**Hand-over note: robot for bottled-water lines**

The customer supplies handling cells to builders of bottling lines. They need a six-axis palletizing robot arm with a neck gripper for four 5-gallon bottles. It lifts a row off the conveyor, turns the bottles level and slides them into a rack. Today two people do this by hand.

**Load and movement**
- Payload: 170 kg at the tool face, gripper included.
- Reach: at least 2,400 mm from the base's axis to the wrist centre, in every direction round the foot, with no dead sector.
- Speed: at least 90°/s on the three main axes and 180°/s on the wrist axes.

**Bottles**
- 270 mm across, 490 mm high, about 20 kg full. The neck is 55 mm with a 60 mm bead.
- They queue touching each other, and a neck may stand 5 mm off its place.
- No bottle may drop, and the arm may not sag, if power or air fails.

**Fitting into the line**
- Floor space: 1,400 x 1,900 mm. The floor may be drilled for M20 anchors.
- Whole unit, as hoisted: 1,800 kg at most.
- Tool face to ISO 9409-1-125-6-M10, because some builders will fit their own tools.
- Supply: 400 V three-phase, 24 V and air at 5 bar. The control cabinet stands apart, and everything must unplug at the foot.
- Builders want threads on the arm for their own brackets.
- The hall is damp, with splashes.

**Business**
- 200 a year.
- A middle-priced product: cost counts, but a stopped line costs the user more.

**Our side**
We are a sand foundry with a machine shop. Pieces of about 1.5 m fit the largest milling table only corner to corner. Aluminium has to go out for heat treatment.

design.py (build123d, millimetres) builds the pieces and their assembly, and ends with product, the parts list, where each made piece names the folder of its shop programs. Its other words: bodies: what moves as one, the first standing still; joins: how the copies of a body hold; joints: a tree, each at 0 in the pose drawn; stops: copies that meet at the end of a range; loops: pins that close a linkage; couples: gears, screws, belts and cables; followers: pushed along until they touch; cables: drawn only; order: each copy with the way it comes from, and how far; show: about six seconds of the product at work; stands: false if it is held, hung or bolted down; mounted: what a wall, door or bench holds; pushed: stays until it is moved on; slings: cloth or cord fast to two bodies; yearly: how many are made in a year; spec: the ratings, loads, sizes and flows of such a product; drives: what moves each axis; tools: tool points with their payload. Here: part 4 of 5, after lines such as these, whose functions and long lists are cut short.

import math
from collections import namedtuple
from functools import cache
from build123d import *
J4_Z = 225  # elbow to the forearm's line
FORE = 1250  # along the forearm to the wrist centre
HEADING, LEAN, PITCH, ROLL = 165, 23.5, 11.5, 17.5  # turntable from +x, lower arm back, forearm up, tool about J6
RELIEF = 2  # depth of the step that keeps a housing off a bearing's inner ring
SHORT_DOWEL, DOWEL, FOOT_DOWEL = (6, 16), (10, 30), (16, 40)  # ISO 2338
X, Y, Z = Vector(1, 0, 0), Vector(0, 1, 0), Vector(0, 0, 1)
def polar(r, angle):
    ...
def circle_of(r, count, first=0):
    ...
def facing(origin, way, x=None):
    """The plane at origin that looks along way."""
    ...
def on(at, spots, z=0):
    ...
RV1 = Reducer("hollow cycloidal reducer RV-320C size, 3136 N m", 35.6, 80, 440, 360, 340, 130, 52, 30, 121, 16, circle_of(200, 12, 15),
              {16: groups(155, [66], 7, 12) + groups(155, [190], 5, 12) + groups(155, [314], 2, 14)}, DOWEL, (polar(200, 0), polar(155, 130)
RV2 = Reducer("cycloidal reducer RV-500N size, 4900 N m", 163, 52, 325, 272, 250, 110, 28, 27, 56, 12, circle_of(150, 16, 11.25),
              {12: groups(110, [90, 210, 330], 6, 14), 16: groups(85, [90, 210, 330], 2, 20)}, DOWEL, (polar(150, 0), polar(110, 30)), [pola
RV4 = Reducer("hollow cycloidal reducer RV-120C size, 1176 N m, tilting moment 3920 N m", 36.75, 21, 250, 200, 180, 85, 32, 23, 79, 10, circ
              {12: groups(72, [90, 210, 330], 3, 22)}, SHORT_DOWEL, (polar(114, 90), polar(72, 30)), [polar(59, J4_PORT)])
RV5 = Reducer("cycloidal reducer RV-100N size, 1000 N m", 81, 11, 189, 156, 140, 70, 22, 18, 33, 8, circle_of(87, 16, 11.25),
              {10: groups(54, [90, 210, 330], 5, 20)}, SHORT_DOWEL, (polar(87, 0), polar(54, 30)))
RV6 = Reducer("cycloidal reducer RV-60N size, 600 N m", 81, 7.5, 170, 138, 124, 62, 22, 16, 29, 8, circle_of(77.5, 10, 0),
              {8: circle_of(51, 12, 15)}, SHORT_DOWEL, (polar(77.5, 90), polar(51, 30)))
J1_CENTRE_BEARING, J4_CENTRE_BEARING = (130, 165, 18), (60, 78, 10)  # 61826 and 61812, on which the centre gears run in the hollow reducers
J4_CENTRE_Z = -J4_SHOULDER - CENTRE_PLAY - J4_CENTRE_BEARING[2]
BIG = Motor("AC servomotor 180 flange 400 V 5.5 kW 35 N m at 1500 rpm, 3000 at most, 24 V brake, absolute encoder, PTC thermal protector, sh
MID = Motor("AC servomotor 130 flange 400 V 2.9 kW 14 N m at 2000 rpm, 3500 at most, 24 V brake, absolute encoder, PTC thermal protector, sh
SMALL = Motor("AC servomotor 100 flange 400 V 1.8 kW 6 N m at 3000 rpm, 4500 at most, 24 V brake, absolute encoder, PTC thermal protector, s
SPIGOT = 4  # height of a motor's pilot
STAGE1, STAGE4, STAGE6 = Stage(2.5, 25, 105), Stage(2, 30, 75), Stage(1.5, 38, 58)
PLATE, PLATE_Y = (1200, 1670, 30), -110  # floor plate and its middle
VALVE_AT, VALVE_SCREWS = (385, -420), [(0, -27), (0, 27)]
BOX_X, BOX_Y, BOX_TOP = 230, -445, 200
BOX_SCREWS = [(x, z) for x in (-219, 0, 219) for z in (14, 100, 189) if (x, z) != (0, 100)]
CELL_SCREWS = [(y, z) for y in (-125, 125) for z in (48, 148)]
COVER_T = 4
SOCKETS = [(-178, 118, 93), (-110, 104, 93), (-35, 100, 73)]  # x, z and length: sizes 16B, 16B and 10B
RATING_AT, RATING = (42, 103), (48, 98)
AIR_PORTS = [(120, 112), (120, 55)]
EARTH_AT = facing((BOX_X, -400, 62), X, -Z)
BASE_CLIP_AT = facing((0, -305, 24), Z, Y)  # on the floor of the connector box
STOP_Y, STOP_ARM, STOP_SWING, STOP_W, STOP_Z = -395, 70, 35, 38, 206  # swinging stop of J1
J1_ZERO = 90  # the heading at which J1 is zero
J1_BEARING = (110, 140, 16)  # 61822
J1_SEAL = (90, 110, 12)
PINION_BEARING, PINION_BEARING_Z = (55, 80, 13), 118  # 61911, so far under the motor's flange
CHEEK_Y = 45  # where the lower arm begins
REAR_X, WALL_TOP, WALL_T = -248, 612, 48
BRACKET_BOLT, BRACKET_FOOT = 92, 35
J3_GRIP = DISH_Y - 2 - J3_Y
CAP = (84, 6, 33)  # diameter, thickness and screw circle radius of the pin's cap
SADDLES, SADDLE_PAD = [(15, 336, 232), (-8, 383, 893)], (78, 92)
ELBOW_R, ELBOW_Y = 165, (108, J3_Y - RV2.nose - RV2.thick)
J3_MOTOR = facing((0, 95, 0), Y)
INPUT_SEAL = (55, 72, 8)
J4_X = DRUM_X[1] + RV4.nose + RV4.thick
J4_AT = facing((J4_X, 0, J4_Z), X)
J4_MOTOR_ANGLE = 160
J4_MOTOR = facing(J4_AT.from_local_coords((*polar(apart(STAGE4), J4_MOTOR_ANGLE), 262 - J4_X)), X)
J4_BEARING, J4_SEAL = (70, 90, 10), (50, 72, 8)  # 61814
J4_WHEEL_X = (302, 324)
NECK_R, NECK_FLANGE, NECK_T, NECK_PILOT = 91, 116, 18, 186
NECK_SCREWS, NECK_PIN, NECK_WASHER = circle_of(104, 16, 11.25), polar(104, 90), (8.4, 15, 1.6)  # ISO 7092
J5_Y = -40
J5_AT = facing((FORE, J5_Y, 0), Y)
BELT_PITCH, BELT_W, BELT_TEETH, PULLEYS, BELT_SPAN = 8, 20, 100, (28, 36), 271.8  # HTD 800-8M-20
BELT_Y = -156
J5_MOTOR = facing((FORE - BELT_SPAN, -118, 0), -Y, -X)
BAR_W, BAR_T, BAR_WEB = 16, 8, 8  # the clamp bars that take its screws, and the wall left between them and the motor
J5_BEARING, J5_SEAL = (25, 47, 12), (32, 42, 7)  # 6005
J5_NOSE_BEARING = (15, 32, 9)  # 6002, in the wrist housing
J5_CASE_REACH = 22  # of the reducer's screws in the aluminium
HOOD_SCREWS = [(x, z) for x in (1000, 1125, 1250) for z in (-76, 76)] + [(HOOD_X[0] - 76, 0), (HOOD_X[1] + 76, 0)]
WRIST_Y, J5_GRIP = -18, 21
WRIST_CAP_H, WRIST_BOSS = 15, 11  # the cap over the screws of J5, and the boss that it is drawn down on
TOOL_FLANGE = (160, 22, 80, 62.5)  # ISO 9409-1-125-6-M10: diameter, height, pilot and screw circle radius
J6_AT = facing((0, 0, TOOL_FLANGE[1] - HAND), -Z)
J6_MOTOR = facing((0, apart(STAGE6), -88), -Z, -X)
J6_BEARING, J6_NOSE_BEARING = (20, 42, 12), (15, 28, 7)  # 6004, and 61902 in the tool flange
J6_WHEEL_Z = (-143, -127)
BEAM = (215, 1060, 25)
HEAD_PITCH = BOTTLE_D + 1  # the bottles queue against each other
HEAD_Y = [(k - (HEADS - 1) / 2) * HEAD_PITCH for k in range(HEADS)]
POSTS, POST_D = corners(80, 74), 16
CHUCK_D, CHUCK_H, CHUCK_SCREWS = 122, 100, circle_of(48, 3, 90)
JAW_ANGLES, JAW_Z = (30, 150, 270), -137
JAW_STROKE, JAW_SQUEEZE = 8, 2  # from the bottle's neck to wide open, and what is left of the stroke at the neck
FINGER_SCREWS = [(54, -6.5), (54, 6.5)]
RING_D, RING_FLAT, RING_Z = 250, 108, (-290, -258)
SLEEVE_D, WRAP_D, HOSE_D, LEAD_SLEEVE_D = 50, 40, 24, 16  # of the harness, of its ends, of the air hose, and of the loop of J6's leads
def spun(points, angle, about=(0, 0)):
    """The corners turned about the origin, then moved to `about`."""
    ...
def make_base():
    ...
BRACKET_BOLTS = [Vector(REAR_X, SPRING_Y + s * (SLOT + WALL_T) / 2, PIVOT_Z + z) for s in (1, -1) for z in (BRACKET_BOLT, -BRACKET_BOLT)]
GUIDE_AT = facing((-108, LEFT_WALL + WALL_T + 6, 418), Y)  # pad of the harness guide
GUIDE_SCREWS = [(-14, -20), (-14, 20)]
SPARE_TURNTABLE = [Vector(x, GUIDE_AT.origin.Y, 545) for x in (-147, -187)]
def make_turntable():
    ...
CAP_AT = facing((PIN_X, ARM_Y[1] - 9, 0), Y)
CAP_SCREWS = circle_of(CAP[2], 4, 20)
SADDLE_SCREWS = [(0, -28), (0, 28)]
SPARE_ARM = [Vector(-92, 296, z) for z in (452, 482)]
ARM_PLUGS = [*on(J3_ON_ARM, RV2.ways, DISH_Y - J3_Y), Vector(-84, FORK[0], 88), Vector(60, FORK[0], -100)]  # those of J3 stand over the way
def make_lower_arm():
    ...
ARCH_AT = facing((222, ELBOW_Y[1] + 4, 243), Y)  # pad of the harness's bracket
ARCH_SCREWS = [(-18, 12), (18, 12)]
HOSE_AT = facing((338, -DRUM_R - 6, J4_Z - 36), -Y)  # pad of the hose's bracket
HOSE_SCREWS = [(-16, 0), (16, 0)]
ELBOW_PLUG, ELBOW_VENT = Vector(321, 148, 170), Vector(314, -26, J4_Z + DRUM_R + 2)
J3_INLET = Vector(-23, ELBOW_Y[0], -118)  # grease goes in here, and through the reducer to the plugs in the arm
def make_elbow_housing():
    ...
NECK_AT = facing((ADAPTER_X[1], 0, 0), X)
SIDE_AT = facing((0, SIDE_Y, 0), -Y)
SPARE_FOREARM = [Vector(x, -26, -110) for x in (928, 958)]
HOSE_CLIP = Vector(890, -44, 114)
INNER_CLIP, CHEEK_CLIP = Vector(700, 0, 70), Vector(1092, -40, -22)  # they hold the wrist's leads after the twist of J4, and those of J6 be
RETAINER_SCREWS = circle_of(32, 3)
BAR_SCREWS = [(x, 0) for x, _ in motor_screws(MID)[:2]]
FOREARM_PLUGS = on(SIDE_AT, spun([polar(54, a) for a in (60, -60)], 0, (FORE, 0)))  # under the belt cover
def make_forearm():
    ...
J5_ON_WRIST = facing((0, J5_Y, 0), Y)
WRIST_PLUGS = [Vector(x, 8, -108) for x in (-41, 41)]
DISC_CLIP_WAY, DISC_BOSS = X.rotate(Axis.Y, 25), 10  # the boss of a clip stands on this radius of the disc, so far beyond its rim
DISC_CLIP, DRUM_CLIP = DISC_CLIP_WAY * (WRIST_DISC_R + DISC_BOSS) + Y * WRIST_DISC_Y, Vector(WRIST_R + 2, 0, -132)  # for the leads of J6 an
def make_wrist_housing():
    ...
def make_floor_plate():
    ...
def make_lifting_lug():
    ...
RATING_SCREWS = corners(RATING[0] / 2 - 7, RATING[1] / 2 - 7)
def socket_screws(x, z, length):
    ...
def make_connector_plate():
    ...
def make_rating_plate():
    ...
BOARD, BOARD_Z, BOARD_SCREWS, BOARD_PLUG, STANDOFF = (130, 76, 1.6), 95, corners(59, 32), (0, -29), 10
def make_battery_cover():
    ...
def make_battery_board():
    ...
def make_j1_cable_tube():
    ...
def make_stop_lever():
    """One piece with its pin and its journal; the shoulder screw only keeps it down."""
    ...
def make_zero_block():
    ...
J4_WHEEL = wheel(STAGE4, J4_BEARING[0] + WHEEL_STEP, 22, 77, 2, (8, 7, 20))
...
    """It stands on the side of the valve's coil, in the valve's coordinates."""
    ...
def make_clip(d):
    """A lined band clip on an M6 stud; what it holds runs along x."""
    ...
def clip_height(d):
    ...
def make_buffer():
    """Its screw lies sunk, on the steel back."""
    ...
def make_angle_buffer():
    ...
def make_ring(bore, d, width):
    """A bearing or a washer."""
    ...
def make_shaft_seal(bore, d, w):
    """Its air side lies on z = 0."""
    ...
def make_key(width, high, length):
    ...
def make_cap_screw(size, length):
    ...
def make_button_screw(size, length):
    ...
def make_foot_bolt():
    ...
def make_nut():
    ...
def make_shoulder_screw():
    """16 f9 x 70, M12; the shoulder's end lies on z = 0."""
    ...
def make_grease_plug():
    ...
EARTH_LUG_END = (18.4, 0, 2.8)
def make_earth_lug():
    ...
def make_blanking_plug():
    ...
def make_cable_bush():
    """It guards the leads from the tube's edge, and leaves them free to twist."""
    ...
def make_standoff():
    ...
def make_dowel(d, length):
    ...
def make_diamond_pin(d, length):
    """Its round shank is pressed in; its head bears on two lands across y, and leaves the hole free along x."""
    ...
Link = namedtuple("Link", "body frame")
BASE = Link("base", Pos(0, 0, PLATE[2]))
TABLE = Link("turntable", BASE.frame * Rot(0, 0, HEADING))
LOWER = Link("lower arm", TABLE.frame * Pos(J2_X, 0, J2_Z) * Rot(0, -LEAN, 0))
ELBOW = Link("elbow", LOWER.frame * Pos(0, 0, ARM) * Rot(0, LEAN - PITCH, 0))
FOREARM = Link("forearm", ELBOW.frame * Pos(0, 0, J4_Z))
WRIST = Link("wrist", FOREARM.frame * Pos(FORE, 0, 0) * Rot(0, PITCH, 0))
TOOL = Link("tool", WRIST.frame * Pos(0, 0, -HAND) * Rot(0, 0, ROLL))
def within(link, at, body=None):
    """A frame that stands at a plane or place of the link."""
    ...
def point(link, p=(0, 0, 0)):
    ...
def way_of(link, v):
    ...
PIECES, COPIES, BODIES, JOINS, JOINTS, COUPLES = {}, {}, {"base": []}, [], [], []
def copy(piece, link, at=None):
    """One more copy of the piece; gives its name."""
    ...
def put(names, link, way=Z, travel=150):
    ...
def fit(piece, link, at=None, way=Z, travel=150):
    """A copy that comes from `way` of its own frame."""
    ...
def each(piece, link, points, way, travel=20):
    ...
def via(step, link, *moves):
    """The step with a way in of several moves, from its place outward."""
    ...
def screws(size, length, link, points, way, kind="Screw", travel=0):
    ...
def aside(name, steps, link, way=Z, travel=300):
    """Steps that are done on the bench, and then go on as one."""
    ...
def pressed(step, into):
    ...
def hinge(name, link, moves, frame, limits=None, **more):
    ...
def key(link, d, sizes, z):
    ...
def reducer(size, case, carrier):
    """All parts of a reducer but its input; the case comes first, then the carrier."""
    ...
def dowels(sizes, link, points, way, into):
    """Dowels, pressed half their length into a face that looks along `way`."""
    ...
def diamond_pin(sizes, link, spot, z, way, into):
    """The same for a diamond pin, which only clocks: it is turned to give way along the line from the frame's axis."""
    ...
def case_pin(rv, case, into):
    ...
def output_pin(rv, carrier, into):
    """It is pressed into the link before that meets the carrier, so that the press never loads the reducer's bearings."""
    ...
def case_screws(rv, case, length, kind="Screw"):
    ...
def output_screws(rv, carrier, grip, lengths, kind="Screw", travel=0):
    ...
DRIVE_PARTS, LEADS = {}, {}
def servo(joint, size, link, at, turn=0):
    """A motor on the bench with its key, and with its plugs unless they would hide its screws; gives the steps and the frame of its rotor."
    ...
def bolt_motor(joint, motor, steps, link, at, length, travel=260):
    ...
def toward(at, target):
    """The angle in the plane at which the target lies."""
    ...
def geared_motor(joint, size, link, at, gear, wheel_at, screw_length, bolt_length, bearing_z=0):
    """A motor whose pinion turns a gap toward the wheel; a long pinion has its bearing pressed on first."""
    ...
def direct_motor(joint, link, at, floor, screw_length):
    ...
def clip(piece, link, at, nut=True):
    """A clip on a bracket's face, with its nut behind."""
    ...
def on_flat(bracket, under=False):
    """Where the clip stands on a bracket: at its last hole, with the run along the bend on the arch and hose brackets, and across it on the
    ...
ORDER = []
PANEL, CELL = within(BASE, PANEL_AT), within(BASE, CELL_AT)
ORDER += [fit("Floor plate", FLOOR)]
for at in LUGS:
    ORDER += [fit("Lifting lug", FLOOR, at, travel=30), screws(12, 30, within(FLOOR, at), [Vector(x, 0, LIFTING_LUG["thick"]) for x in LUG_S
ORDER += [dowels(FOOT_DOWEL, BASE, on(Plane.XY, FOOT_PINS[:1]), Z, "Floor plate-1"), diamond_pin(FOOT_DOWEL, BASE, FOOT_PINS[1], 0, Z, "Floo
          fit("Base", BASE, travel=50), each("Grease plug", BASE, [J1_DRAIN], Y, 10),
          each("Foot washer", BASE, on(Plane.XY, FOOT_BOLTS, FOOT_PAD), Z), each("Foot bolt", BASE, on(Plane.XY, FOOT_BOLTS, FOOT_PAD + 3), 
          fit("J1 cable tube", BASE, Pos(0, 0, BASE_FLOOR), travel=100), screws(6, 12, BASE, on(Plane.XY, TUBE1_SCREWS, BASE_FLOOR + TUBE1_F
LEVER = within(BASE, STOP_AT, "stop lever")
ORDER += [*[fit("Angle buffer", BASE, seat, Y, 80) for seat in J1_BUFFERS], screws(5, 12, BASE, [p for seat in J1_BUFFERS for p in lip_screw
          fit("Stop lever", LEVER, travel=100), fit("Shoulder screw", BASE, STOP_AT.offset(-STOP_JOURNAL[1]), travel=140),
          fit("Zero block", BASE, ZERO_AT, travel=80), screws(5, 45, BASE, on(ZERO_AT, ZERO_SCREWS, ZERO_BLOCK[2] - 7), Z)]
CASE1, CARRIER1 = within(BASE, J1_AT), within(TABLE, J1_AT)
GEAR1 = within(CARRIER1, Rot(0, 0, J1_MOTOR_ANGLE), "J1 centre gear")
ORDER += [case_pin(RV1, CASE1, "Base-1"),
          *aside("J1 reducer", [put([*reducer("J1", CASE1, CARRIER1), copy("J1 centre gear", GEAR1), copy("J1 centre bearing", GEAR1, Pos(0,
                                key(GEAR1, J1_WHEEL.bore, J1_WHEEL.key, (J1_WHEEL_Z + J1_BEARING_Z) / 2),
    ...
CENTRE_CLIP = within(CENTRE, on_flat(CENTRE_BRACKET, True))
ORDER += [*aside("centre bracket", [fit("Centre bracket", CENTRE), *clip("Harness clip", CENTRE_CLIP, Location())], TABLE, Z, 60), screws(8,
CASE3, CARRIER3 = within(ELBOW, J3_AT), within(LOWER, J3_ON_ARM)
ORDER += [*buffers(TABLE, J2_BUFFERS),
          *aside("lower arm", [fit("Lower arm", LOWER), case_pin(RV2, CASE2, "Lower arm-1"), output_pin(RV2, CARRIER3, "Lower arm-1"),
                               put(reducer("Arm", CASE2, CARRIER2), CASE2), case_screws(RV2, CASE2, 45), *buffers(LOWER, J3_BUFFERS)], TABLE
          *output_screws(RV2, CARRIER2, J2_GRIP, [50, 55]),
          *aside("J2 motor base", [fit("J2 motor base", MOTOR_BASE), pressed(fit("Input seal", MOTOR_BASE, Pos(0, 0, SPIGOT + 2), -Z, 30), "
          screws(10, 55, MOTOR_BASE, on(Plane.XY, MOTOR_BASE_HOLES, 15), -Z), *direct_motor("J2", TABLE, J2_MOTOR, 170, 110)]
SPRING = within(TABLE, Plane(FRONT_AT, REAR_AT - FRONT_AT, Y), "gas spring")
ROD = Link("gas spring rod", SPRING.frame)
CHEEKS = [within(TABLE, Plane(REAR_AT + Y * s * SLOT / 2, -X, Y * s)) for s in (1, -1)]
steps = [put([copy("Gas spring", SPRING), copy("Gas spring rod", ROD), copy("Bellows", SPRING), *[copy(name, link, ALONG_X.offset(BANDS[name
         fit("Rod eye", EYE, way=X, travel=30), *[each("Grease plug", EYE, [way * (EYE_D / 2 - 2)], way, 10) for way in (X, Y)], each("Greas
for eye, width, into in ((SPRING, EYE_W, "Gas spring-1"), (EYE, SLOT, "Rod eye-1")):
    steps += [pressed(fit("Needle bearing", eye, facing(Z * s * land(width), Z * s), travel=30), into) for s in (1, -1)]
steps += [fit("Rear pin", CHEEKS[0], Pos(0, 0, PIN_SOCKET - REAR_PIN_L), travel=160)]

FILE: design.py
for cheek in CHEEKS:
    steps += [fit("Bracket cheek", cheek, travel=35), screws(6, 30, cheek, on(Plane.XY, PIN_SCREWS, WALL_T), Z)]
CAP_ON = within(LOWER, CAP_AT)
bench, hoist = aside("balancer", steps, SPRING)
ORDER += [bench, via(hoist, TABLE, -X * 20, (REAR_AT - FRONT_AT).normalized() * 850),
          screws(16, 60, TABLE, [p - X * BRACKET_FOOT for p in BRACKET_BOLTS], -X),
          fit("Front pin", CAP_ON, Pos(0, 0, -FRONT_PIN_L), travel=220), fit("Pin cap", CAP_ON, travel=20),
          screws(6, 16, CAP_ON, on(Plane.XY, CAP_SCREWS, CAP[1]), Z, "Black screw"), screws(8, 20, CAP_ON, [Z * CAP[1]], Z, "Black screw")]

# J3
ORDER += [*aside("elbow", [fit("Elbow housing", ELBOW), case_pin(RV2, CASE3, "Elbow housing-1"), put(reducer("Arm", CASE3, CARRIER3), CASE3), case_screws(RV2, CASE3, 45, "Painted screw"),
                           each("Grease plug", ELBOW, [J3_INLET], -Y, 10),
                           pressed(fit("Input seal", within(ELBOW, J3_MOTOR), Pos(0, 0, SPIGOT + 2), -Z, 30), "Elbow housing-1")], ELBOW, -Y, 100),
          *output_screws(RV2, CARRIER3, J3_GRIP, [65, 70], "Painted screw"), each("Grease plug", LOWER, ARM_PLUGS, Y, 10), *direct_motor("J3", ELBOW, J3_MOTOR, 130, 70)]

# J4
CASE4, CARRIER4 = within(ELBOW, J4_AT), within(FOREARM, facing((J4_X, 0, 0), X))
GEAR4 = within(CASE4, Rot(0, 0, J4_MOTOR_ANGLE), "J4 centre gear")
TUBE4_ON = within(CARRIER4, Pos(0, 0, ADAPTER_SEAT))
BUSH = within(TUBE4_ON, Pos(0, 0, 6))
NECK_CLIP = within(FOREARM, facing(INNER_CLIP, -Z))
ORDER += [pressed(fit("J4 tube seal", CASE4, Pos(0, 0, 300 - J4_X - J4_BEARING[2] - RELIEF - J4_SEAL[2]), travel=100), "Elbow housing-1"), case_pin(RV4, CASE4, "Elbow housing-1"),
          *aside("J4 reducer", [put([*reducer("J4", CASE4, CARRIER4), copy("J4 centre gear", GEAR4), copy("J4 centre bearing", GEAR4, Pos(0, 0, J4_CENTRE_Z))], CASE4),
                                key(GEAR4, J4_WHEEL.bore, J4_WHEEL.key, J4_WHEEL_X[1] - J4_X - 12),
                                fit("J4 wheel", GEAR4, facing(Z * (J4_WHEEL_X[1] - J4_X), -Z), travel=50), pressed(fit("J4 gear bearing", GEAR4, facing(Z * (300 - J4_X), -Z), travel=20), "J4 centre gear-1")], CASE4, Z, 100),
          case_screws(RV4, CASE4, 35, "Painted screw"),
          *aside("forearm adapter", [fit("Forearm adapter", CARRIER4), output_pin(RV4, CARRIER4, "Forearm adapter-1"),
                                     diamond_pin(SHORT_DOWEL, CARRIER4, NECK_PIN, ADAPTER[1], Z, "Forearm adapter-1"), dowels(SHORT_DOWEL, CARRIER4, [J4_GAUGE], Y, "Forearm adapter-1")], CARRIER4, Z, 40),
          *output_screws(RV4, CARRIER4, ADAPTER_SEAT, [30]), fit("Grease plug", CARRIER4, ADAPTER_PLUG, travel=10),
          fit("J4 cable tube", TUBE4_ON, travel=190), screws(5, 12, TUBE4_ON, on(Plane.XY, TUBE4_SCREWS, 6), Z), pressed(fit("Cable bush", BUSH, travel=20), "J4 cable tube-1"),
          each("Grease plug", ELBOW, [ELBOW_PLUG], Y, 10), each("Grease plug", ELBOW, [ELBOW_VENT], Z, 10),
          *geared_motor("J4", "Middle", ELBOW, J4_MOTOR, J4_PINION, J4_AT.origin, 20, 25),
          *aside("forearm", [fit("Forearm", FOREARM), via(fit("Hose clip", NECK_CLIP), FOREARM, -Z * 14, -X * 300)], FOREARM, X, 40)]
for p in on(NECK_AT, NECK_SCREWS, NECK_T):
    ORDER += [via(each("Neck washer", FOREARM, [p], X), FOREARM, X * 10, Vector(0, p.Y, p.Z)),
              via(screws(8, 30, FOREARM, [p + X * NECK_WASHER[2]], X, "Painted screw"), FOREARM, X * 32, Vector(0, p.Y, p.Z))]

# J5
CASE5, CARRIER5 = within(FOREARM, J5_AT), within(WRIST, J5_ON_WRIST)
CASE6, CARRIER6 = within(WRIST, J6_AT), within(TOOL, facing((0, 0, TOOL_FLANGE[1]), -Z))
INPUT5, SIDE = Link("J5 input", CASE5.frame), within(FOREARM, SIDE_AT)
steps, ROTOR5 = servo("J5", "Middle", FOREARM, J5_MOTOR)
PULLEYS_ON = [within(ROTOR5, Pos(0, 0, J5_MOTOR.origin.Y - BELT_Y)), within(INPUT5, facing(Z * (BELT_Y - J5_Y), -Z))]
ORDER += [case_pin(RV5, CASE5, "Forearm-1"), put([*reducer("J5", CASE5, CARRIER5), copy("J5 input shaft", INPUT5)], CASE5), case_screws(RV5, CASE5, RV5.thick + J5_CASE_REACH, "Painted screw"),
          pressed(fit("J5 nose bearing", INPUT5, travel=15), "J5 input shaft-1"),
          pressed(fit("J5 shaft seal", CASE5, Pos(0, 0, J5_SHAFT[2] + 1), -Z, 60), "Forearm-1"),
          pressed(fit("J5 shaft bearing", INPUT5, facing(Z * J5_SHAFT[2], -Z), travel=60), "J5 input shaft-1"),
          fit("Bearing retainer", SIDE, Pos(FORE, 0), travel=40), screws(4, 8, SIDE, on(Plane.XY, spun(RETAINER_SCREWS, 0, (FORE, 0)), RETAINER["thick"]), Z, "Button screw"),
          key(INPUT5, J5_BEARING[0], J5_KEY, J5_SHAFT[0] + 14), each("Grease plug", FOREARM, FOREARM_PLUGS, -Y, 10),
          each("Clamp bar", FOREARM, [J5_MOTOR.origin + Vector(0, -BAR_WEB, z) for z, _ in BAR_SCREWS], -Y), *bolt_motor("J5", MID, steps, FOREARM, J5_MOTOR, 30, 300),
          fit("Motor pulley", PULLEYS_ON[0], travel=60), fit("Reducer pulley", PULLEYS_ON[1], travel=60)]
for pulley in PULLEYS_ON:
    ORDER += [fit("End washer", pulley, Pos(0, 0, PULLEY_END), travel=10), screws(8, 16, pulley, [Z * (PULLEY_END + 2)], Z, "Button screw")]
ORDER += [{"put": [copy("Belt", FOREARM, facing((J5_MOTOR.origin.X, BELT_Y, 0), -Y))], "in_place": "wound"},
          fit("Belt cover", SIDE, travel=60), screws(5, 16, SIDE, on(Plane.XY, HOOD_SCREWS, HOOD_RIM), Z, "Black screw"),
          *aside("wrist", [fit("Wrist housing", WRIST), output_pin(RV5, CARRIER5, "Wrist housing-1"), case_pin(RV6, CASE6, "Wrist housing-1")], WRIST, Y, 200),
          *output_screws(RV5, CARRIER5, J5_GRIP, [35]),
          fit("Wrist cap", WRIST, facing(Y * (WRIST_Y + 1), Y), travel=130), screws(6, 12, WRIST, [Y * (WRIST_Y + 1 + WRIST_CAP_H)], Y, "Button screw")]

# J6
GEAR6 = within(CASE6, Rot(0, 0, toward(J6_AT, J6_MOTOR.origin)), "J6 input")
WHEEL6_Z = J6_AT.origin.Z - J6_WHEEL_Z[0]
ORDER += [*aside("J6 reducer", [put([*reducer("J6", CASE6, CARRIER6), copy("J6 input shaft", GEAR6)], CASE6), key(GEAR6, J6_WHEEL.bore, J6_WHEEL.key, WHEEL6_Z - J6_WHEEL.seat[1] / 2),
                                fit("J6 wheel", GEAR6, facing(Z * WHEEL6_Z, -Z), travel=40), pressed(fit("J6 shaft bearing", GEAR6, facing(Z * (WHEEL6_Z - J6_WHEEL.seat[1]), -Z), travel=20), "J6 input shaft-1"),
                                pressed(fit("J6 nose bearing", GEAR6, travel=15), "J6 input shaft-1")], CASE6, Z, 80),
          case_screws(RV6, CASE6, 25), each("Grease plug", WRIST, WRIST_PLUGS, Z, 10), *geared_motor("J6", "Small", WRIST, J6_MOTOR, J6_PINION, (0, 0, 0), 20, 20),
          *aside("tool flange", [fit("Tool flange", CARRIER6), output_pin(RV6, CARRIER6, "Tool flange-1"),
                                 pressed(fit("Dowel", CARRIER6, Pos(*TOOL_DOWEL, TOOL_FLANGE[1] - 12), travel=20), "Tool flange-1")], CARRIER6, Z, 20),
          *output_screws(RV6, CARRIER6, FLANGE_SEAT, [25])]

# connector plate, earth, battery box and air valve
OUTSIDE = within(PANEL, Pos(0, 0, COVER_T))
steps = [fit("Connector plate", PANEL), fit("Rating plate", OUTSIDE, Pos(*RATING_AT)), screws(3, 5, OUTSIDE, on(Plane.XY, spun(RATING_SCREWS, 0, RATING_AT), 1), Z, "Button screw")]
for x, z, length in SOCKETS:
    size = "16B" if length > 80 else "10B"
    steps += [put([copy(f"{part} {size}", OUTSIDE, Pos(x, z)) for part in ("Socket", "Plug hood")], OUTSIDE, Z, 30), screws(4, 8, OUTSIDE, on(Plane.XY, socket_screws(x, z, length), 4), Z)]
steps += [each("Bulkhead union", OUTSIDE, on(Plane.XY, AIR_PORTS), Z), each("Union nut", PANEL, on(Plane.XY, AIR_PORTS), -Z)]
BASE_CLIP, EARTH = within(BASE, BASE_CLIP_AT), within(BASE, EARTH_AT)
ORDER += [via(fit("Harness clip", BASE_CLIP), BASE, Z * 14, -Y * 200), *aside("connector plate", steps, PANEL, Z, 40), screws(6, 12, OUTSIDE, on(Plane.XY, BOX_SCREWS), Z),
          fit("Earth lug", EARTH, travel=10), fit("Lock washer", EARTH, Pos(0, 0, 1), travel=10), screws(6, 10, EARTH, [Z * 2.6], Z)]
BOARD_ON = within(CELL, facing((0, BOARD_Z, COVER_T - STANDOFF), -Z))
VALVE = within(BASE, Pos(*VALVE_AT))
ORDER += [*aside("battery cover", [fit("Battery cover", CELL), pressed(put([copy("Standoff", BOARD_ON, Pos(x, y, -STANDOFF)) for x, y in BOARD_SCREWS], CELL, Z, 20), "Battery cover-1"),
                                   fit("Battery board", BOARD_ON, travel=20), screws(3, 8, BOARD_ON, on(Plane.XY, BOARD_SCREWS, BOARD[2]), Z)], CELL, Z, 50),
          screws(6, 12, CELL, on(Plane.XY, CELL_SCREWS, COVER_T), Z), put([copy("Air valve", VALVE), copy("Coil plug", VALVE)], VALVE), screws(5, 16, VALVE, on(Plane.XY, VALVE_SCREWS, 8), Z)]

# brackets and clips of the harness, and the screws that shut spare threads
GUIDE, ARCH, HOSE = within(TABLE, GUIDE_AT), within(ELBOW, Plane(ARCH_AT.origin, Z, Y)), within(ELBOW, Plane(HOSE_AT.origin, Z, -Y))
GUIDE_CLIP, ARCH_CLIP, BRACKET_CLIP = (within(frame, on_flat(bracket, True)) for frame, bracket in ((GUIDE, HARNESS_GUIDE), (ARCH, ARCH_BRACKET), (HOSE, HOSE_BRACKET)))
FOREARM_CLIP, WRIST_CLIP = within(FOREARM, facing(HOSE_CLIP, Z)), within(WRIST, facing(DRUM_CLIP, X, Z))
LOOP_RISE = 20  # angle at which the leads of J6 leave their clip on the forearm
LOOP_CLIPS = [within(FOREARM, facing(CHEEK_CLIP, Y, X.rotate(Axis.Y, -LOOP_RISE))), within(WRIST, facing(DISC_CLIP, DISC_CLIP_WAY, DISC_CLIP_WAY.cross(Y)))]
SADDLE_CLIPS = [within(LOWER, Plane(Vector(p) + Vector(0, Folded.thick, z), Z, Y)) for p in SADDLES for _, z in SADDLE_SCREWS]
ORDER += [*aside("harness guide", [fit("Harness guide", GUIDE), *clip("Harness clip", GUIDE_CLIP, Location())], GUIDE, Z, 80), screws(8, 16, GUIDE, on(Plane.XY, GUIDE_SCREWS, Folded.thick), Z),
          fit("Arch bracket", ARCH, travel=40), screws(6, 12, ELBOW, on(ARCH_AT, ARCH_SCREWS, Folded.thick), Y), *clip("Harness clip", ARCH_CLIP, Location()),
          fit("Hose bracket", HOSE, travel=40), screws(6, 12, ELBOW, on(HOSE_AT, HOSE_SCREWS, Folded.thick), -Y), *clip("Hose clip", BRACKET_CLIP, Location()),
          *[fit("Hose clip", frame, travel=15) for frame in (FOREARM_CLIP, WRIST_CLIP)], *[fit("Lead clip", frame, travel=15) for frame in LOOP_CLIPS]]
for p in SADDLES:
    ORDER += [fit("Saddle", LOWER, facing(p, Y).location * SADDLE.flats()[1].shift_origin(SADDLE.flats()[1].from_local_coords((SADDLE.legs[1] / 2, 0, 0))).location.inverse(), SADDLE.flats()[1].z_dir, 30)]
ORDER += [*[fit("Harness clip", frame, travel=15) for frame in SADDLE_CLIPS],
          screws(12, 16, TABLE, SPARE_TURNTABLE, Y, "Black screw"), screws(12, 12, LOWER, SPARE_ARM, -X, "Black screw"), screws(10, 10, FOREARM, SPARE_FOREARM, -Z, "Black screw")]

# gripper
JAWS = []
HOSE_END = within(TOOL, facing((*BEAM_CLIP, 0), Z, Y))
steps = [fit("Beam", TOOL), fit("Centring ring", TOOL, travel=10), fit("Lead clip", HOSE_END, travel=15)]

for head, y in enumerate(HEAD_Y, 1):
    at = within(TOOL, Pos(0, y, 0))
    jaws = [within(at, Rot(0, 0, angle), f"jaw {head}{letter}") for angle, letter in zip(JAW_ANGLES, "abc")]
    unit = [copy("Air gripper", at), *[copy("Base jaw", jaw) for jaw in jaws]]
    JAWS += [(jaw, unit[0], name) for jaw, name in zip(jaws, unit[1:])]
    steps += [put(unit, at, -Z, 20), screws(8, 30, at, on(Plane.XY, CHUCK_SCREWS, -9), Z)]
    if abs(y) > HEAD_PITCH:  # the air ends at the outer heads
        out = Y * math.copysign(1, y)
        steps += [pressed(each("Blanking plug", at, [tee + out * TEE_HALF for tee in AIR_TEES], out), unit[0])]
    for jaw in jaws:
        steps += [fit("Finger", jaw, way=-Z, travel=30), screws(6, 20, jaw, on(Plane.XY, FINGER_SCREWS, FINGER_TOP), -Z)]
    steps += [*aside(f"cage {head}", [fit("Shoulder ring", at), each("Post", at, on(Plane.XY, POSTS, RING_Z[1]), Z)], at, -Z, 250), screws(8, 30, at, on(Plane.XY, POSTS, -9), Z)]
ORDER += [*aside("gripper", steps, TOOL, -Z, 60), screws(10, 35, TOOL, on(Plane.XY, TOOL_SCREWS, -BEAM[2]), -Z, travel=330),
          {"put": [copy("Bottle", TOOL, Pos(0, y, 0)) for y in HEAD_Y], "from": way_of(TOOL, -Z), "travel": 140,
           "aside": {name: [c * JAW_STROKE for c in way_of(jaw, X)] for jaw, _, _ in JAWS for name in BODIES[jaw.body]}}]

# ================================================================ axes
J1_FROM_ZERO, J3_DOWN, J5_DOWN = HEADING - J1_ZERO, LEAN - PITCH, 90 + PITCH
AXES = [("J1", BASE, TABLE, TABLE, (-180 - J1_FROM_ZERO, 180 - J1_FROM_ZERO)),
        ("J2", TABLE, LOWER, within(LOWER, facing((0, CHEEK_Y, 0), Y)), (LEAN - 60, LEAN + 80)),
        ("J3", LOWER, ELBOW, within(ELBOW, facing((0, ELBOW_Y[1], 0), Y)), (-95 - J3_DOWN, 80 - J3_DOWN)),
        ("J4", ELBOW, FOREARM, CARRIER4, (-200, 200)),
        ("J5", FOREARM, WRIST, CASE5, (-125 - J5_DOWN, 125 - J5_DOWN)),
        ("J6", WRIST, TOOL, CASE6, (-360 + ROLL, 360 + ROLL))]
ROTOR_JOINTS, JOINTS = JOINTS, []
for name, parent, child, frame, limits in AXES:
    hinge(name, parent, child.body, CARRIER1 if name == "J1" else frame, list(limits))
JOINTS += ROTOR_JOINTS
for parent, frame in ((TABLE, GEAR1), (ELBOW, GEAR4), (FOREARM, INPUT5), (WRIST, GEAR6)):
    hinge(frame.body, parent, frame.body, frame)
hinge("stop lever", BASE, LEVER.body, LEVER, [-STOP_SWING, STOP_SWING])
hinge("gas spring", LOWER, SPRING.body, SPRING)
JOINTS.append({"name": "gas spring rod", "type": "slide", "on": SPRING.body, "moves": ROD.body, "at": point(SPRING, (SPRING_BODY, 0, 0)), "axis": way_of(SPRING, X), "range": list(SPRING_TRAVEL)})
JOINTS += [{"name": jaw.body, "type": "slide", "on": "tool", "moves": jaw.body, "at": point(jaw, (36, 0, JAW_Z + 20)), "axis": way_of(jaw, X), "range": [-JAW_SQUEEZE, JAW_STROKE]} for jaw, _, _ in JAWS]


def unit(follows, drive, ratio, *between):
    return {"follows": follows, "drive": drive, "ratio": ratio, "between": list(between), "unit": True}


def spur(joint, gear, stage, sign):
    return {"follows": f"{joint} rotor", "drive": gear.body, "ratio": sign * stage.wheel / stage.pinion, "between": [f"{joint} pinion-1", f"{joint} wheel-1"]}


COUPLES = [unit(GEAR1.body, "J1", RV1.ratio, "J1 centre gear-1", "J1 reducer carrier-1"), spur("J1", GEAR1, STAGE1, 1),
           unit("J2 rotor", "J2", -RV2.ratio, "J2 input gear-1", "Arm reducer case-1"), unit("J3 rotor", "J3", -RV2.ratio, "J3 input gear-1", "Arm reducer carrier-2"),
           unit(GEAR4.body, "J4", RV4.ratio, "J4 centre gear-1", "J4 reducer carrier-1"), spur("J4", GEAR4, STAGE4, -1),
           unit(INPUT5.body, "J5", RV5.ratio, "J5 input shaft-1", "J5 reducer carrier-1"),
           {"follows": "J5 rotor", "drive": INPUT5.body, "between": ["Motor pulley-1", "Reducer pulley-1"], "belt": "Belt-1"},
           unit(GEAR6.body, "J6", RV6.ratio, "J6 input shaft-1", "J6 reducer carrier-1"), spur("J6", GEAR6, STAGE6, -1)]

EFFICIENCY = 0.8


def drive(joint, motor, ratio, rating, speed):
    """What the motor gives through its gearing, held to the reducer's rating and to 2.5 times that at the peak."""
    return {"joint": joint, "by": DRIVE_PARTS[joint], "rated": round(min(motor.torque * ratio * EFFICIENCY, rating)), "peak": round(min(motor.peak * ratio * EFFICIENCY, 2.5 * rating)), "speed": speed, "brake": True}


# The payload of 170 kg includes the gripper. The gas spring takes up to 7000 N m off J2, and leaves its drive 3600 N m at most with the arm forward.
# Stretched out backward over the base it leaves 5400 N m: the drive passes through there on its peak, and rests on its brake.
DRIVES = [drive("J1", BIG, RV1.ratio * STAGE1.wheel / STAGE1.pinion, 3136, 120), drive("J2", BIG, RV2.ratio, 4900, 110), drive("J3", BIG, RV2.ratio, 4900, 110),
          drive("J4", MID, RV4.ratio * STAGE4.wheel / STAGE4.pinion, 1176, 200), drive("J5", MID, RV5.ratio * PULLEYS[1] / PULLEYS[0], 1000, 200),
          drive("J6", SMALL, RV6.ratio * STAGE6.wheel / STAGE6.pinion, 600, 215),
          *[{"joint": jaw.body, "by": [body, base], "rated": 750, "peak": 860, "speed": 15} for jaw, body, base in JAWS]]


# ================================================================ cables and air tubes
Station = namedtuple("Station", "body at way")


def passing(link, *spots):
    """Places on a link that a cable passes: (x, y, z), or (x, y, z, direction)."""
    return [Station(link.body, Vector(point(link, spot[:3])), Vector(way_of(link, spot[3])) if spot[3:] else None) for spot in spots]


def steered(route):
    """The route with a direction at every place."""
    ways = [(b.at - a.at) / (b.at - a.at).length ** 2 for a, b in zip(route, route[1:])]
    return [s._replace(way=s.way or (ways[max(k - 1, 0)] + ways[min(k, len(ways) - 1)]).normalized()) for k, s in enumerate(route)]


def beside(route, u, v, side=X):
    """The way of one lead of a bundle, u and v off its middle."""
    shifted = []
    for s in steered(route):
        side = (side - s.way * side.dot(s.way)).normalized()
        shifted.append(s._replace(at=s.at + side * u + s.way.cross(side) * v))
    return shifted


def cable(d, finish, route):
    return {"d": d, "finish": finish, "through": [[s.body, [round(c, 2) for c in s.at], [round(c, 4) for c in s.way]] for s in steered(route)]}


def through_clip(frame, d, link, way):
    """The middle of a clip, passed the way that lies nearest to `way` of the link."""
    ahead = Vector(way_of(frame, X)).dot(Vector(way_of(link, way))) > 0
    return passing(frame, (0, 0, clip_height(d), X if ahead else -X))


def from_socket(socket, dx, dz):
    x, z, _ = SOCKETS[socket]
    return passing(BASE, (x + dx, BOX_Y + 17, z + dz, Y))


def through_j4(place):
    """Loose in the tube and the forearm's neck: the leads twist over the 800 mm from the elbow's arch to the clip in the forearm."""
    x, y = circle_of(7, 4)[place]
    return [*passing(ELBOW, (262, x, J4_Z + y, X)), *passing(BUSH, (x, y, 0, Z)), *passing(NECK_CLIP, (0, -x, clip_height(HOSE_D) - y, X))]


def spiral(y):
    """One of the two air tubes, wound to a spring that lies along the beam."""
    r, pitch, turns = SPIRAL
    return passing(TOOL, *[(SPIRAL_X + polar(r, -90 * k)[0], y + pitch * k / 4, r + 5 + polar(r, -90 * k)[1], Vector(polar(1, -90 * k - 90)[0], pitch / (2 * math.pi * r), polar(1, -90 * k - 90)[1]))
                           for k in range(4 * turns + 2)])


# All leads are clamped on the floor of the base and on the turntable, and twist in the 550 mm between.
RISE = [*through_clip(BASE_CLIP, SLEEVE_D, BASE, Y), *passing(BASE, (0, -120, 52, Y)), *passing(Link("base", TABLE.frame), (0, 0, 170, Z)), *through_clip(CENTRE_CLIP, SLEEVE_D, TABLE, Z)]
SLEEVE = [*through_clip(GUIDE_CLIP, SLEEVE_D, TABLE, X), *passing(TABLE, (182, 366, 384), (312, 372, 500, Vector(0.05, 0, 1))), *passing(LOWER, (6, 372, 60)),
          *[s for clip in SADDLE_CLIPS[:2] for s in through_clip(clip, SLEEVE_D, LOWER, Z)], *passing(LOWER, (12, 385, 510), (-12, 410, 700)),
          *[s for clip in SADDLE_CLIPS[2:] for s in through_clip(clip, SLEEVE_D, LOWER, Z)], *passing(LOWER, (24, 424, 1040), (96, 436, 1125)),
          *passing(ELBOW, (206, 424, 76), (290, 318, 246, Vector(0.2, -0.8, 0.55))), *through_clip(ARCH_CLIP, SLEEVE_D, ELBOW, -X)]
FROM_CENTRE = passing(TABLE, (-18, 85, 500, Y), (-46, 210, 462), (-48, 292, 434))
INTO_ELBOW = passing(ELBOW, (146, 204, 254), (120, 140, 236))
TRUNK = [*FROM_CENTRE, *SLEEVE, *INTO_ELBOW]
HOSE_MOUTH = AIR_HOLE[1] - 28
# The tool's hose is clamped on elbow, forearm and wrist, so that J4 and J5 each have a loop of their own for their whole range, 890 and 770 mm long.
# From the wrist its two tubes go on as a spiral of 1300 mm, of which a whole turn of J6 each way draws out 950
SPIRAL, SPIRAL_X, SPIRAL_Y = (25, 16.5, 8), 104, 60  # radius, pitch and turns; where it begins
HOSE_RUN = [*through_clip(BRACKET_CLIP, HOSE_D, ELBOW, X),
            *passing(FOREARM, (520, -278, 0), (685, -318, -18, Vector(1, 0, -0.1)), (772, -232, -18, Vector(-0.1, 1, 0.2)), (712, -154, 52, Vector(-0.3, 0.5, 0.8)), (766, -76, 132, Vector(0.85, 0.5, 0.2))),
            *through_clip(FOREARM_CLIP, HOSE_D, FOREARM, X), *passing(FOREARM, (1095, -56, 150), (1270, -62, 142)), *passing(WRIST, (150, -48, 30), (128, -10, -66)),
            *through_clip(WRIST_CLIP, HOSE_D, WRIST, -Z)]
# The leads of J6 are clamped on each side of J5; between the clips they are a free loop of 550 mm in a sleeve, which arches over the wrist's disc.
LOOP5 = [*through_clip(LOOP_CLIPS[0], LEAD_SLEEVE_D, FOREARM, X), *passing(FOREARM, (1155, -24, 24), (1204, -23, 86)), *passing(WRIST, (-14, -23, 135), (61, -25, 154), (119, -28, 106), (124, -30, 29)),
         *through_clip(LOOP_CLIPS[1], LEAD_SLEEVE_D, WRIST, -Z)]
TO_J6 = [*LOOP5, *passing(WRIST, (71, 22, -79), (17, 13, -50), (-28, 10, -56))]
TO_HOSE = passing(ELBOW, (150, 20, 180), (165, -110, 160), (232, -214, 204))
IN_RISE, IN_TRUNK = [*circle_of(7, 3), *circle_of(18.5, 11)], [(0, 0), *circle_of(13.5, 9)]
POWER, SIGNAL, EARTH_WIRE, AIR, SILVER = "orange rubber", "black rubber", "#b9c02a plastic", "white plastic", "#c8cacc plastic"


def rise(place):
    return beside(RISE, *IN_RISE[place])


def trunk(place, below):
    return [*rise(below), *beside(TRUNK, *IN_TRUNK[place])]


# Every lead runs in one length from its socket in the base to its motor: joint, plug, diameter, place in the socket, and the way there.
LEAD_WAYS = [
    ("J1", 0, 12, (0, 0, -26), [*rise(0), *passing(TABLE, (66, -50, 488), (116, -150, 466), (122, -250, 540), (102, -286, 650))]),
    ("J1", 1, 7, (2, -6, -18), [*rise(3), *passing(TABLE, (60, -50, 502), (126, -128, 490), (116, -215, 560), (98, -240, 690))]),
    ("J2", 0, 12, (0, 0, 0), [*rise(1), *passing(TABLE, (66, -46, 474, Vector(0.7, -0.7, 0)), (132, -130, 440), (158, -250, 460))]),
    ("J2", 1, 7, (2, 6, -18), [*rise(4), *passing(TABLE, (52, -72, 448), (130, -175, 420), (196, -295, 462))]),
    ("J3", 0, 12, (0, 0, 26), [*trunk(0, 2), *passing(ELBOW, (112, 20, 205), (106, -78, 150))]),
    ("J3", 1, 7, (2, -6, 0), [*trunk(1, 5), *passing(ELBOW, (88, 10, 200), (64, -112, 150))]),
    ("J4", 0, 10, (1, 0, -26), trunk(2, 6)),
    ("J4", 1, 7, (2, 6, 0), [*trunk(3, 7), *passing(ELBOW, (76, 72, 252))]),
    ("J5", 0, 10, (1, 0, 0), [*trunk(4, 8), *passing(ELBOW, (158, 42, 222)), *through_j4(3), *passing(FOREARM, (770, 24, 24))]),
    ("J5", 1, 7, (2, -6, 18), [*trunk(5, 9), *passing(ELBOW, (168, 46, 236)), *through_j4(0), *passing(FOREARM, (800, 62, 26))]),
    ("J6", 0, 8, (1, 0, 26), [*trunk(6, 10), *passing(ELBOW, (150, 36, 234)), *through_j4(1), *passing(FOREARM, (810, -8, -4), (920, 10, -71, X), (1036, 10, -71, X)),
                             *beside(TO_J6, -4, 0, Y), *passing(WRIST, (-60, 30, -62))]),
    ("J6", 1, 7, (2, 6, 18), [*trunk(7, 11), *passing(ELBOW, (166, 52, 212)), *through_j4(2), *passing(FOREARM, (810, 2, -8), (920, 20, -71, X), (1036, 20, -71, X)),
                             *beside(TO_J6, 4, 0, Y), *passing(WRIST, (-62, 52, -74))]),
]

# Supply rails, all from the controller's cabinet, which stands apart:
#   400 V three-phase, one fused servo driver for each axis: J1 to J3 18 A, 44 A at the peak; J4 and J5 7 A, 21 A; J6 4 A, 12 A. A driver ends a peak after 3 s, which plugs and wires bear.
#   24 V on a 10 A breaker: six brakes of 1 A, each switched by its driver's brake output, on a pair in the motor's power lead; the air valve's coil, 3 W, on an output and a lead of its own, with a plug at the coil.
#   5 V 0.2 A from each driver to its absolute encoder, on the encoder lead; the cells on the battery board hold the count at 3.6 V when that is off.
# The left socket carries the power leads of J1 to J3 (4 x 4 mm2), the middle one those of J4 and J5 (4 x 1.5 mm2) and J6 (4 x 0.75 mm2), the right one the six encoder leads and the battery's.
# The leads are robot cable for 360 degrees of twist a metre, with thin-wall ETFE cores of 3.3, 2.1 and 1.6 mm, and a brake pair of 0.5 mm2.
# Each power lead has an earth core for its motor and the link on which that stands; the base has a 6 mm2 earth wire on a screw of its own.
# The stop buttons on cabinet and pendant open the drivers' torque-off inputs and the main contactor, on two channels; the brakes then close. The arm has no fan.
# Air at 5 bar goes from the valve through two tubes, one to shut and one to open, to the four grippers; without current the valve holds them shut, and without air the non-return valve on each keeps its closing pressure in.
CABLES = [cable(d, (POWER, SIGNAL)[plug], [*from_socket(*place), *route, *passing(LEADS[joint][plug], (0, 0, PLUG_L, -Z))]) for joint, plug, d, place, route in LEAD_WAYS]
CABLES += [cable(SLEEVE_D, SILVER, SLEEVE), cable(SLEEVE_D, SILVER, RISE), cable(WRAP_D, SILVER, RISE[-1:] + FROM_CENTRE + SLEEVE[:1]), cable(WRAP_D, SILVER, SLEEVE[-1:] + INTO_ELBOW),
           cable(HOSE_D, SIGNAL, HOSE_RUN), cable(LEAD_SLEEVE_D, SIGNAL, LOOP5),
           cable(5, SIGNAL, [*passing(BOARD_ON, (*BOARD_PLUG, BOARD[2], Z)), *passing(BASE, (220, -10, 76), (110, -170, 62), (50, -330, 50), (SOCKETS[2][0], BOX_Y + 17, SOCKETS[2][1] - 27, -Y))])]
for k, ((x, z), tee) in enumerate(zip(AIR_PORTS, AIR_TEES)):
    CABLES += [cable(8, AIR, [*passing(VALVE, (*VALVE_PORTS[k] - X * 14, -X)), *passing(BASE, (262, -468 - 14 * k, z - 34 + 12 * k), (175 - 8 * k, -528 + 8 * k, z - 14 + 8 * k), (x, BOX_Y - COVER_T - 20, z, Y))]),
               cable(8, AIR, [*passing(BASE, (x, BOX_Y + 12, z, Y)), *trunk(8 + k, 12 + k), *beside(TO_HOSE + HOSE_RUN, 9 * k - 4.5, 0, Z)])]
    x_off, high = tee.X + 8 * k - 4, clip_height(LEAD_SLEEVE_D)
    CABLES += [cable(8, SIGNAL, [*beside(HOSE_RUN[-2:], 9 * k - 4.5, 0, Y)[1:], *passing(TOOL, (120, 12 + 9 * k, 58)), *spiral(SPIRAL_Y + SPIRAL[1] * k / 2),
                                 *passing(TOOL, (x_off, BEAM_CLIP[1], high, Y), (x_off, HOSE_MOUTH, high, Y))])]
    for s, y in ((1, HEAD_Y[3]), (-1, HEAD_Y[2])):  # a Y piece divides each tube between the heads on both sides of the hole; it is left out
        CABLES += [cable(TEE_BORE, AIR, passing(TOOL, (x_off, HOSE_MOUTH, high + 3.2 * s, Y), *[(x_off, AIR_HOLE[1] + 3.2 * s, depth, -Z) for depth in (-9, -22)],
                                                (tee.X, AIR_HOLE[1] + 50 * s, tee.Z, Y * s), (tee.X, y - TEE_HALF * s, tee.Z, Y * s)))]
    CABLES += [cable(TEE_BORE, AIR, passing(TOOL, (tee.X, a + TEE_HALF, tee.Z), (tee.X, b - TEE_HALF, tee.Z))) for a, b in zip(HEAD_Y, HEAD_Y[1:3])]
FRONT_EDGE = PLATE_Y - PLATE[1] / 2
CABLES += [cable(d, SIGNAL, [*passing(OUTSIDE, (x, z, HOOD_L, Z)), *passing(BASE, (x - 10, -720, d / 2 + 22), (x - 25, FRONT_EDGE, d / 2 + 1, -Y))]) for (x, z, _), d in zip(SOCKETS, (20, 18, 16))]
CABLES += [cable(8, AIR, [*passing(VALVE, (30, 0, 48, X), (120, -12, 26), (PLATE[0] / 2 - VALVE_AT[0], -50, 5))]),
           cable(5, SIGNAL, passing(VALVE, (-40, -13, 116, -Y), (-36, -80, 70), (-20, -200, 6, -Y), (10, FRONT_EDGE - VALVE_AT[1], 3.5, -Y))),
           cable(5, EARTH_WIRE, [*passing(EARTH, (*EARTH_LUG_END, X)), *passing(BASE, (262, -440, 8, Vector(0.3, -1, -0.1)), (290, -600, 3.5, -Y), (300, FRONT_EDGE, 3.5, -Y))])]


def jaws_at(opening):
    return {jaw.body: opening for jaw, _, _ in JAWS}


def level(j1, j2, j3, tilt=0, j6=0):
    """A pose in which the tool hangs plumb, or is tilted up from there."""
    return {"J1": j1, "J2": j2, "J3": j3, "J4": 0, "J5": -j2 - j3 - tilt, "J6": j6}


def placed(name, part):
    return [at * part for at in COPIES[name]]


if __name__ == "__main__":
    assembly = Compound(children=[
        *placed("Floor plate", make_floor_plate()),  # Floor plate
        *placed("Lifting lug", make_lifting_lug()),  # Lifting lug
        *placed("Base", make_base()),  # Base
        *placed("J1 cable tube", make_j1_cable_tube()),  # J1 cable tube
        *placed("Stop lever", make_stop_lever()),  # Stop lever
        *placed("Zero block", make_zero_block()),  # Zero block
        *placed("J1 wheel", make_j1_wheel()),  # J1 wheel
        *placed("Turntable", make_turntable()),  # Turntable
        *placed("J1 pinion", make_j1_pinion()),  # J1 pinion
        *placed("Centre bracket", make_centre_bracket()),  # Centre bracket
        *placed("Lower arm", make_lower_arm()),  # Lower arm
        *placed("J2 motor base", make_j2_motor_base()),  # J2 motor base
        *placed("Rod eye", make_rod_eye()),  # Rod eye
        *placed("Rear pin", make_rear_pin()),  # Rear pin
        *placed("Bracket cheek", make_bracket_cheek()),  # Bracket cheek
        *placed("Front pin", make_front_pin()),  # Front pin
        *placed("Pin cap", make_pin_cap()),  # Pin cap
        *placed("Elbow housing", make_elbow_housing()),  # Elbow housing
        *placed("J4 wheel", make_j4_wheel()),  # J4 wheel
        *placed("Forearm adapter", make_forearm_adapter()),  # Forearm adapter
        *placed("J4 cable tube", make_j4_cable_tube()),  # J4 cable tube
        *placed("J4 pinion", make_j4_pinion()),  # J4 pinion
        *placed("Forearm", make_forearm()),  # Forearm
        *placed("Bearing retainer", make_bearing_retainer()),  # Bearing retainer
        *placed("Clamp bar", make_clamp_bar()),  # Clamp bar
        *placed("Belt cover", make_belt_cover()),  # Belt cover
        *placed("Wrist housing", make_wrist_housing()),  # Wrist housing
        *placed("Wrist cap", make_wrist_cap()),  # Wrist cap
        *placed("J6 wheel", make_j6_wheel()),  # J6 wheel
        *placed("J6 pinion", make_j6_pinion()),  # J6 pinion
        *placed("Tool flange", make_tool_flange()),  # Tool flange
        *placed("Connector plate", make_connector_plate()),  # Connector plate
        *placed("Rating plate", make_rating_plate()),  # Rating plate
        *placed("Battery cover", make_battery_cover()),  # Battery cover
        *placed("Battery board", make_battery_board()),  # Battery board
        *placed("Harness guide", make_harness_guide()),  # Harness guide
        *placed("Arch bracket", make_arch_bracket()),  # Arch bracket
        *placed("Hose bracket", make_hose_bracket()),  # Hose bracket
        *placed("Saddle", make_saddle()),  # Saddle
        *placed("Beam", make_beam()),  # Beam
        *placed("Centring ring", make_centring_ring()),  # Centring ring
        *placed("Finger", make_finger()),  # Finger
        *placed("Shoulder ring", make_shoulder_ring()),  # Shoulder ring
        *placed("Post", make_post()),  # Post

        *placed("Foot washer", make_ring(21, 37, 3)),  # Foot washer
        *placed("Foot bolt", make_foot_bolt()),  # Foot bolt
        *placed("Angle buffer", make_angle_buffer()),  # Angle buffer
        *placed("Shoulder screw", make_shoulder_screw()),  # Shoulder screw
        *placed("J1 reducer case", make_reducer_case(RV1)),  # J1 reducer case
        *placed("J1 reducer carrier", make_j1_carrier()),  # J1 reducer carrier
        *placed("J1 reducer seal", make_reducer_seal(RV1)),  # J1 reducer seal
        *placed("J1 main bearing", make_main_bearing(RV1)),  # J1 main bearing
        *placed("J1 cycloid disc", make_cycloid_disc(RV1)),  # J1 cycloid disc
        *placed("J1 crankshaft", make_crankshaft(RV1)),  # J1 crankshaft
        *placed("J1 centre gear", make_j1_centre_gear()),  # J1 centre gear
        *placed("J1 centre bearing", make_ring(*J1_CENTRE_BEARING)),  # J1 centre bearing
        *placed("Key 10x8x25", make_key(10, 8, 25)),  # Key 10x8x25
        *placed("J1 gear bearing", make_ring(*J1_BEARING)),  # J1 gear bearing
        *placed("J1 pinion bearing", make_ring(*PINION_BEARING)),  # J1 pinion bearing
        *placed("J1 tube seal", make_shaft_seal(*J1_SEAL)),  # J1 tube seal
        *placed("Grease plug", make_grease_plug()),  # Grease plug
        *placed("Large motor", make_motor(BIG)),  # Large motor
        *placed("Large rotor", make_rotor(BIG)),  # Large rotor
        *placed("Large stator", make_stator(BIG)),  # Large stator
        *placed("Large brake", make_brake(BIG)),  # Large brake
        *placed("Large encoder", make_encoder(BIG)),  # Large encoder
        *placed("Large motor bearing", make_motor_bearing(BIG)),  # Large motor bearing
        *placed("Key 10x8x32", make_key(10, 8, 32)),  # Key 10x8x32
        *placed("Power plug", make_motor_plug()),  # Power plug
        *placed("Encoder plug", make_motor_plug()),  # Encoder plug
        *placed("Harness clip", make_clip(SLEEVE_D)),  # Harness clip
        *placed("Nut", make_nut()),  # Nut
        *placed("Buffer", make_buffer()),  # Buffer
        *placed("Arm reducer case", make_reducer_case(RV2)),  # Arm reducer case
        *placed("Arm reducer carrier", make_reducer_carrier(RV2)),  # Arm reducer carrier
        *placed("Arm reducer seal", make_reducer_seal(RV2)),  # Arm reducer seal
        *placed("Arm main bearing", make_main_bearing(RV2)),  # Arm main bearing
        *placed("Arm cycloid disc", make_cycloid_disc(RV2)),  # Arm cycloid disc
        *placed("Arm crankshaft", make_crankshaft(RV2)),  # Arm crankshaft
        *placed("Input seal", make_shaft_seal(*INPUT_SEAL)),  # Input seal
        *placed("J2 input gear", make_input_gear(209, 170)),  # J2 input gear
        *placed("Gas spring", make_gas_spring()),  # Gas spring
        *placed("Gas spring rod", make_gas_spring_rod()),  # Gas spring rod
        *placed("Bellows", make_bellows()),  # Bellows
        *placed("Cylinder band", make_band(SPRING_D)),  # Cylinder band
        *placed("Rod band", make_band(ROD_D)),  # Rod band
        *placed("Needle bearing", make_ring(*NEEDLES)),  # Needle bearing
        *placed("J3 input gear", make_input_gear(145, 130)),  # J3 input gear
        *placed("J4 tube seal", make_shaft_seal(*J4_SEAL)),  # J4 tube seal
        *placed("J4 reducer case", make_reducer_case(RV4)),  # J4 reducer case
        *placed("J4 reducer carrier", make_j4_carrier()),  # J4 reducer carrier
        *placed("J4 reducer seal", make_reducer_seal(RV4)),  # J4 reducer seal
        *placed("J4 main bearing", make_main_bearing(RV4)),  # J4 main bearing
        *placed("J4 cycloid disc", make_cycloid_disc(RV4)),  # J4 cycloid disc
        *placed("J4 crankshaft", make_crankshaft(RV4)),  # J4 crankshaft
        *placed("J4 centre gear", make_centre_gear(RV4, J4_WHEEL, TUBE4[0] + 4, J4_WHEEL_X[1] - J4_X, 290.5 - J4_X, J4_CENTRE_Z - RELIEF, nose(J4_CENTRE_BEARING, J4_CENTRE_Z))),  # J4 centre gear
        *placed("J4 centre bearing", make_ring(*J4_CENTRE_BEARING)),  # J4 centre bearing
        *placed("Key 8x7x20", make_key(8, 7, 20)),  # Key 8x7x20
        *placed("J4 gear bearing", make_ring(*J4_BEARING)),  # J4 gear bearing
        *placed("Cable bush", make_cable_bush()),  # Cable bush
        *placed("Neck washer", make_ring(*NECK_WASHER)),  # Neck washer
        *placed("Middle motor", make_motor(MID)),  # Middle motor
        *placed("Middle rotor", make_rotor(MID)),  # Middle rotor
        *placed("Middle stator", make_stator(MID)),  # Middle stator
        *placed("Middle brake", make_brake(MID)),  # Middle brake
        *placed("Middle encoder", make_encoder(MID)),  # Middle encoder
        *placed("Middle motor bearing", make_motor_bearing(MID)),  # Middle motor bearing
        *placed("J5 reducer case", make_reducer_case(RV5)),  # J5 reducer case
        *placed("J5 reducer carrier", make_reducer_carrier(RV5)),  # J5 reducer carrier
        *placed("J5 reducer seal", make_reducer_seal(RV5)),  # J5 reducer seal
        *placed("J5 main bearing", make_main_bearing(RV5)),  # J5 main bearing
        *placed("J5 cycloid disc", make_cycloid_disc(RV5)),  # J5 cycloid disc
        *placed("J5 crankshaft", make_crankshaft(RV5)),  # J5 crankshaft
        *placed("J5 input shaft", make_j5_input_shaft()),  # J5 input shaft
        *placed("J5 shaft seal", make_shaft_seal(*J5_SEAL)),  # J5 shaft seal
        *placed("J5 shaft bearing", make_ring(*J5_BEARING)),  # J5 shaft bearing
        *placed("J5 nose bearing", make_ring(*J5_NOSE_BEARING)),  # J5 nose bearing
        *placed("Motor pulley", make_pulley(PULLEYS[0], MID.shaft, *PULLEY_HUBS[0], True)),  # Motor pulley
        *placed("Reducer pulley", make_pulley(PULLEYS[1], J5_BEARING[0], *PULLEY_HUBS[1], False)),  # Reducer pulley
        *placed("End washer", make_ring(8.4, 32, 2)),  # End washer
        *placed("Belt", make_belt()),  # Belt
        *placed("J6 reducer case", make_reducer_case(RV6)),  # J6 reducer case
        *placed("J6 reducer carrier", make_reducer_carrier(RV6)),  # J6 reducer carrier
        *placed("J6 reducer seal", make_reducer_seal(RV6)),  # J6 reducer seal
        *placed("J6 main bearing", make_main_bearing(RV6)),  # J6 main bearing
        *placed("J6 cycloid disc", make_cycloid_disc(RV6)),  # J6 cycloid disc
        *placed("J6 crankshaft", make_crankshaft(RV6)),  # J6 crankshaft
        *placed("J6 input shaft", make_centre_gear(RV6, J6_WHEEL, 0, WHEEL6_Z, WHEEL6_Z - 30.5, -RELIEF, nose(J6_NOSE_BEARING))),  # J6 input shaft
        *placed("Key 6x6x14", make_key(6, 6, 14)),  # Key 6x6x14
        *placed("J6 shaft bearing", make_ring(*J6_BEARING)),  # J6 shaft bearing
        *placed("J6 nose bearing", make_ring(*J6_NOSE_BEARING)),  # J6 nose bearing
        *placed("Small motor", make_motor(SMALL)),  # Small motor
        *placed("Small rotor", make_rotor(SMALL)),  # Small rotor
        *placed("Small stator", make_stator(SMALL)),  # Small stator
        *placed("Small brake", make_brake(SMALL)),  # Small brake
        *placed("Small encoder", make_encoder(SMALL)),  # Small encoder
        *placed("Small motor bearing", make_motor_bearing(SMALL)),  # Small motor bearing
        *placed("Key 6x6x20", make_key(6, 6, 20)),  # Key 6x6x20
        *placed("Socket 16B", make_socket(SOCKETS[0][2])),  # Socket 16B
        *placed("Plug hood 16B", make_plug_hood(SOCKETS[0][2])),  # Plug hood 16B
        *placed("Socket 10B", make_socket(SOCKETS[2][2])),  # Socket 10B
        *placed("Plug hood 10B", make_plug_hood(SOCKETS[2][2])),  # Plug hood 10B
        *placed("Bulkhead union", make_bulkhead_union()),  # Bulkhead union
        *placed("Union nut", make_union_nut()),  # Union nut
        *placed("Earth lug", make_earth_lug()),  # Earth lug
        *placed("Lock washer", make_ring(6.1, 11.8, 1.6)),  # Lock washer
        *placed("Standoff", make_standoff()),  # Standoff
        *placed("Air valve", make_valve()),  # Air valve
        *placed("Coil plug", make_coil_plug()),  # Coil plug
        *placed("Hose clip", make_clip(HOSE_D)),  # Hose clip
        *placed("Lead clip", make_clip(LEAD_SLEEVE_D)),  # Lead clip
        *placed("Air gripper", make_air_gripper()),  # Air gripper
        *placed("Base jaw", make_base_jaw()),  # Base jaw
        *placed("Blanking plug", make_blanking_plug()),  # Blanking plug
        *placed("Dowel", make_dowel(*DOWEL)),  # Dowel
        *placed("Short dowel", make_dowel(*SHORT_DOWEL)),  # Short dowel
        *placed("Foot dowel", make_dowel(*FOOT_DOWEL)),  # Foot dowel
        *placed("Diamond pin", make_diamond_pin(*DOWEL)),  # Diamond pin
        *placed("Short diamond pin", make_diamond_pin(*SHORT_DOWEL)),  # Short diamond pin
        *placed("Foot diamond pin", make_diamond_pin(*FOOT_DOWEL)),  # Foot diamond pin
        *placed("Bottle", make_bottle()),  # Bottle
        *placed("Black screw M12x30", make_cap_screw(12, 30)),  # Black screw M12x30
        *placed("Button screw M6x12", make_button_screw(6, 12)),  # Button screw M6x12
        *placed("Black button screw M5x12", make_button_screw(5, 12)),  # Black button screw M5x12
        *placed("Screw M5x45", make_cap_screw(5, 45)),  # Screw M5x45
        *placed("Screw M16x55", make_cap_screw(16, 55)),  # Screw M16x55
        *placed("Painted screw M16x80", make_cap_screw(16, 80)),  # Painted screw M16x80
        *placed("Screw M12x110", make_cap_screw(12, 110)),  # Screw M12x110
        *placed("Screw M12x35", make_cap_screw(12, 35)),  # Screw M12x35
        *placed("Screw M8x16", make_cap_screw(8, 16)),  # Screw M8x16
        *placed("Screw M12x45", make_cap_screw(12, 45)),  # Screw M12x45
        *placed("Screw M12x50", make_cap_screw(12, 50)),  # Screw M12x50
        *placed("Screw M10x55", make_cap_screw(10, 55)),  # Screw M10x55
        *placed("Screw M6x30", make_cap_screw(6, 30)),  # Screw M6x30
        *placed("Screw M16x60", make_cap_screw(16, 60)),  # Screw M16x60
        *placed("Black screw M6x16", make_cap_screw(6, 16)),  # Black screw M6x16
        *placed("Black screw M8x20", make_cap_screw(8, 20)),  # Black screw M8x20
        *placed("Painted screw M12x45", make_cap_screw(12, 45)),  # Painted screw M12x45
        *placed("Painted screw M12x65", make_cap_screw(12, 65)),  # Painted screw M12x65
        *placed("Painted screw M16x70", make_cap_screw(16, 70)),  # Painted screw M16x70
        *placed("Screw M12x70", make_cap_screw(12, 70)),  # Screw M12x70
        *placed("Painted screw M10x35", make_cap_screw(10, 35)),  # Painted screw M10x35
        *placed("Screw M12x30", make_cap_screw(12, 30)),  # Screw M12x30
        *placed("Screw M5x12", make_cap_screw(5, 12)),  # Screw M5x12
        *placed("Screw M8x20", make_cap_screw(8, 20)),  # Screw M8x20
        *placed("Screw M8x25", make_cap_screw(8, 25)),  # Screw M8x25
        *placed("Painted screw M8x30", make_cap_screw(8, 30)),  # Painted screw M8x30
        *placed("Painted screw M8x40", make_cap_screw(8, 40)),  # Painted screw M8x40
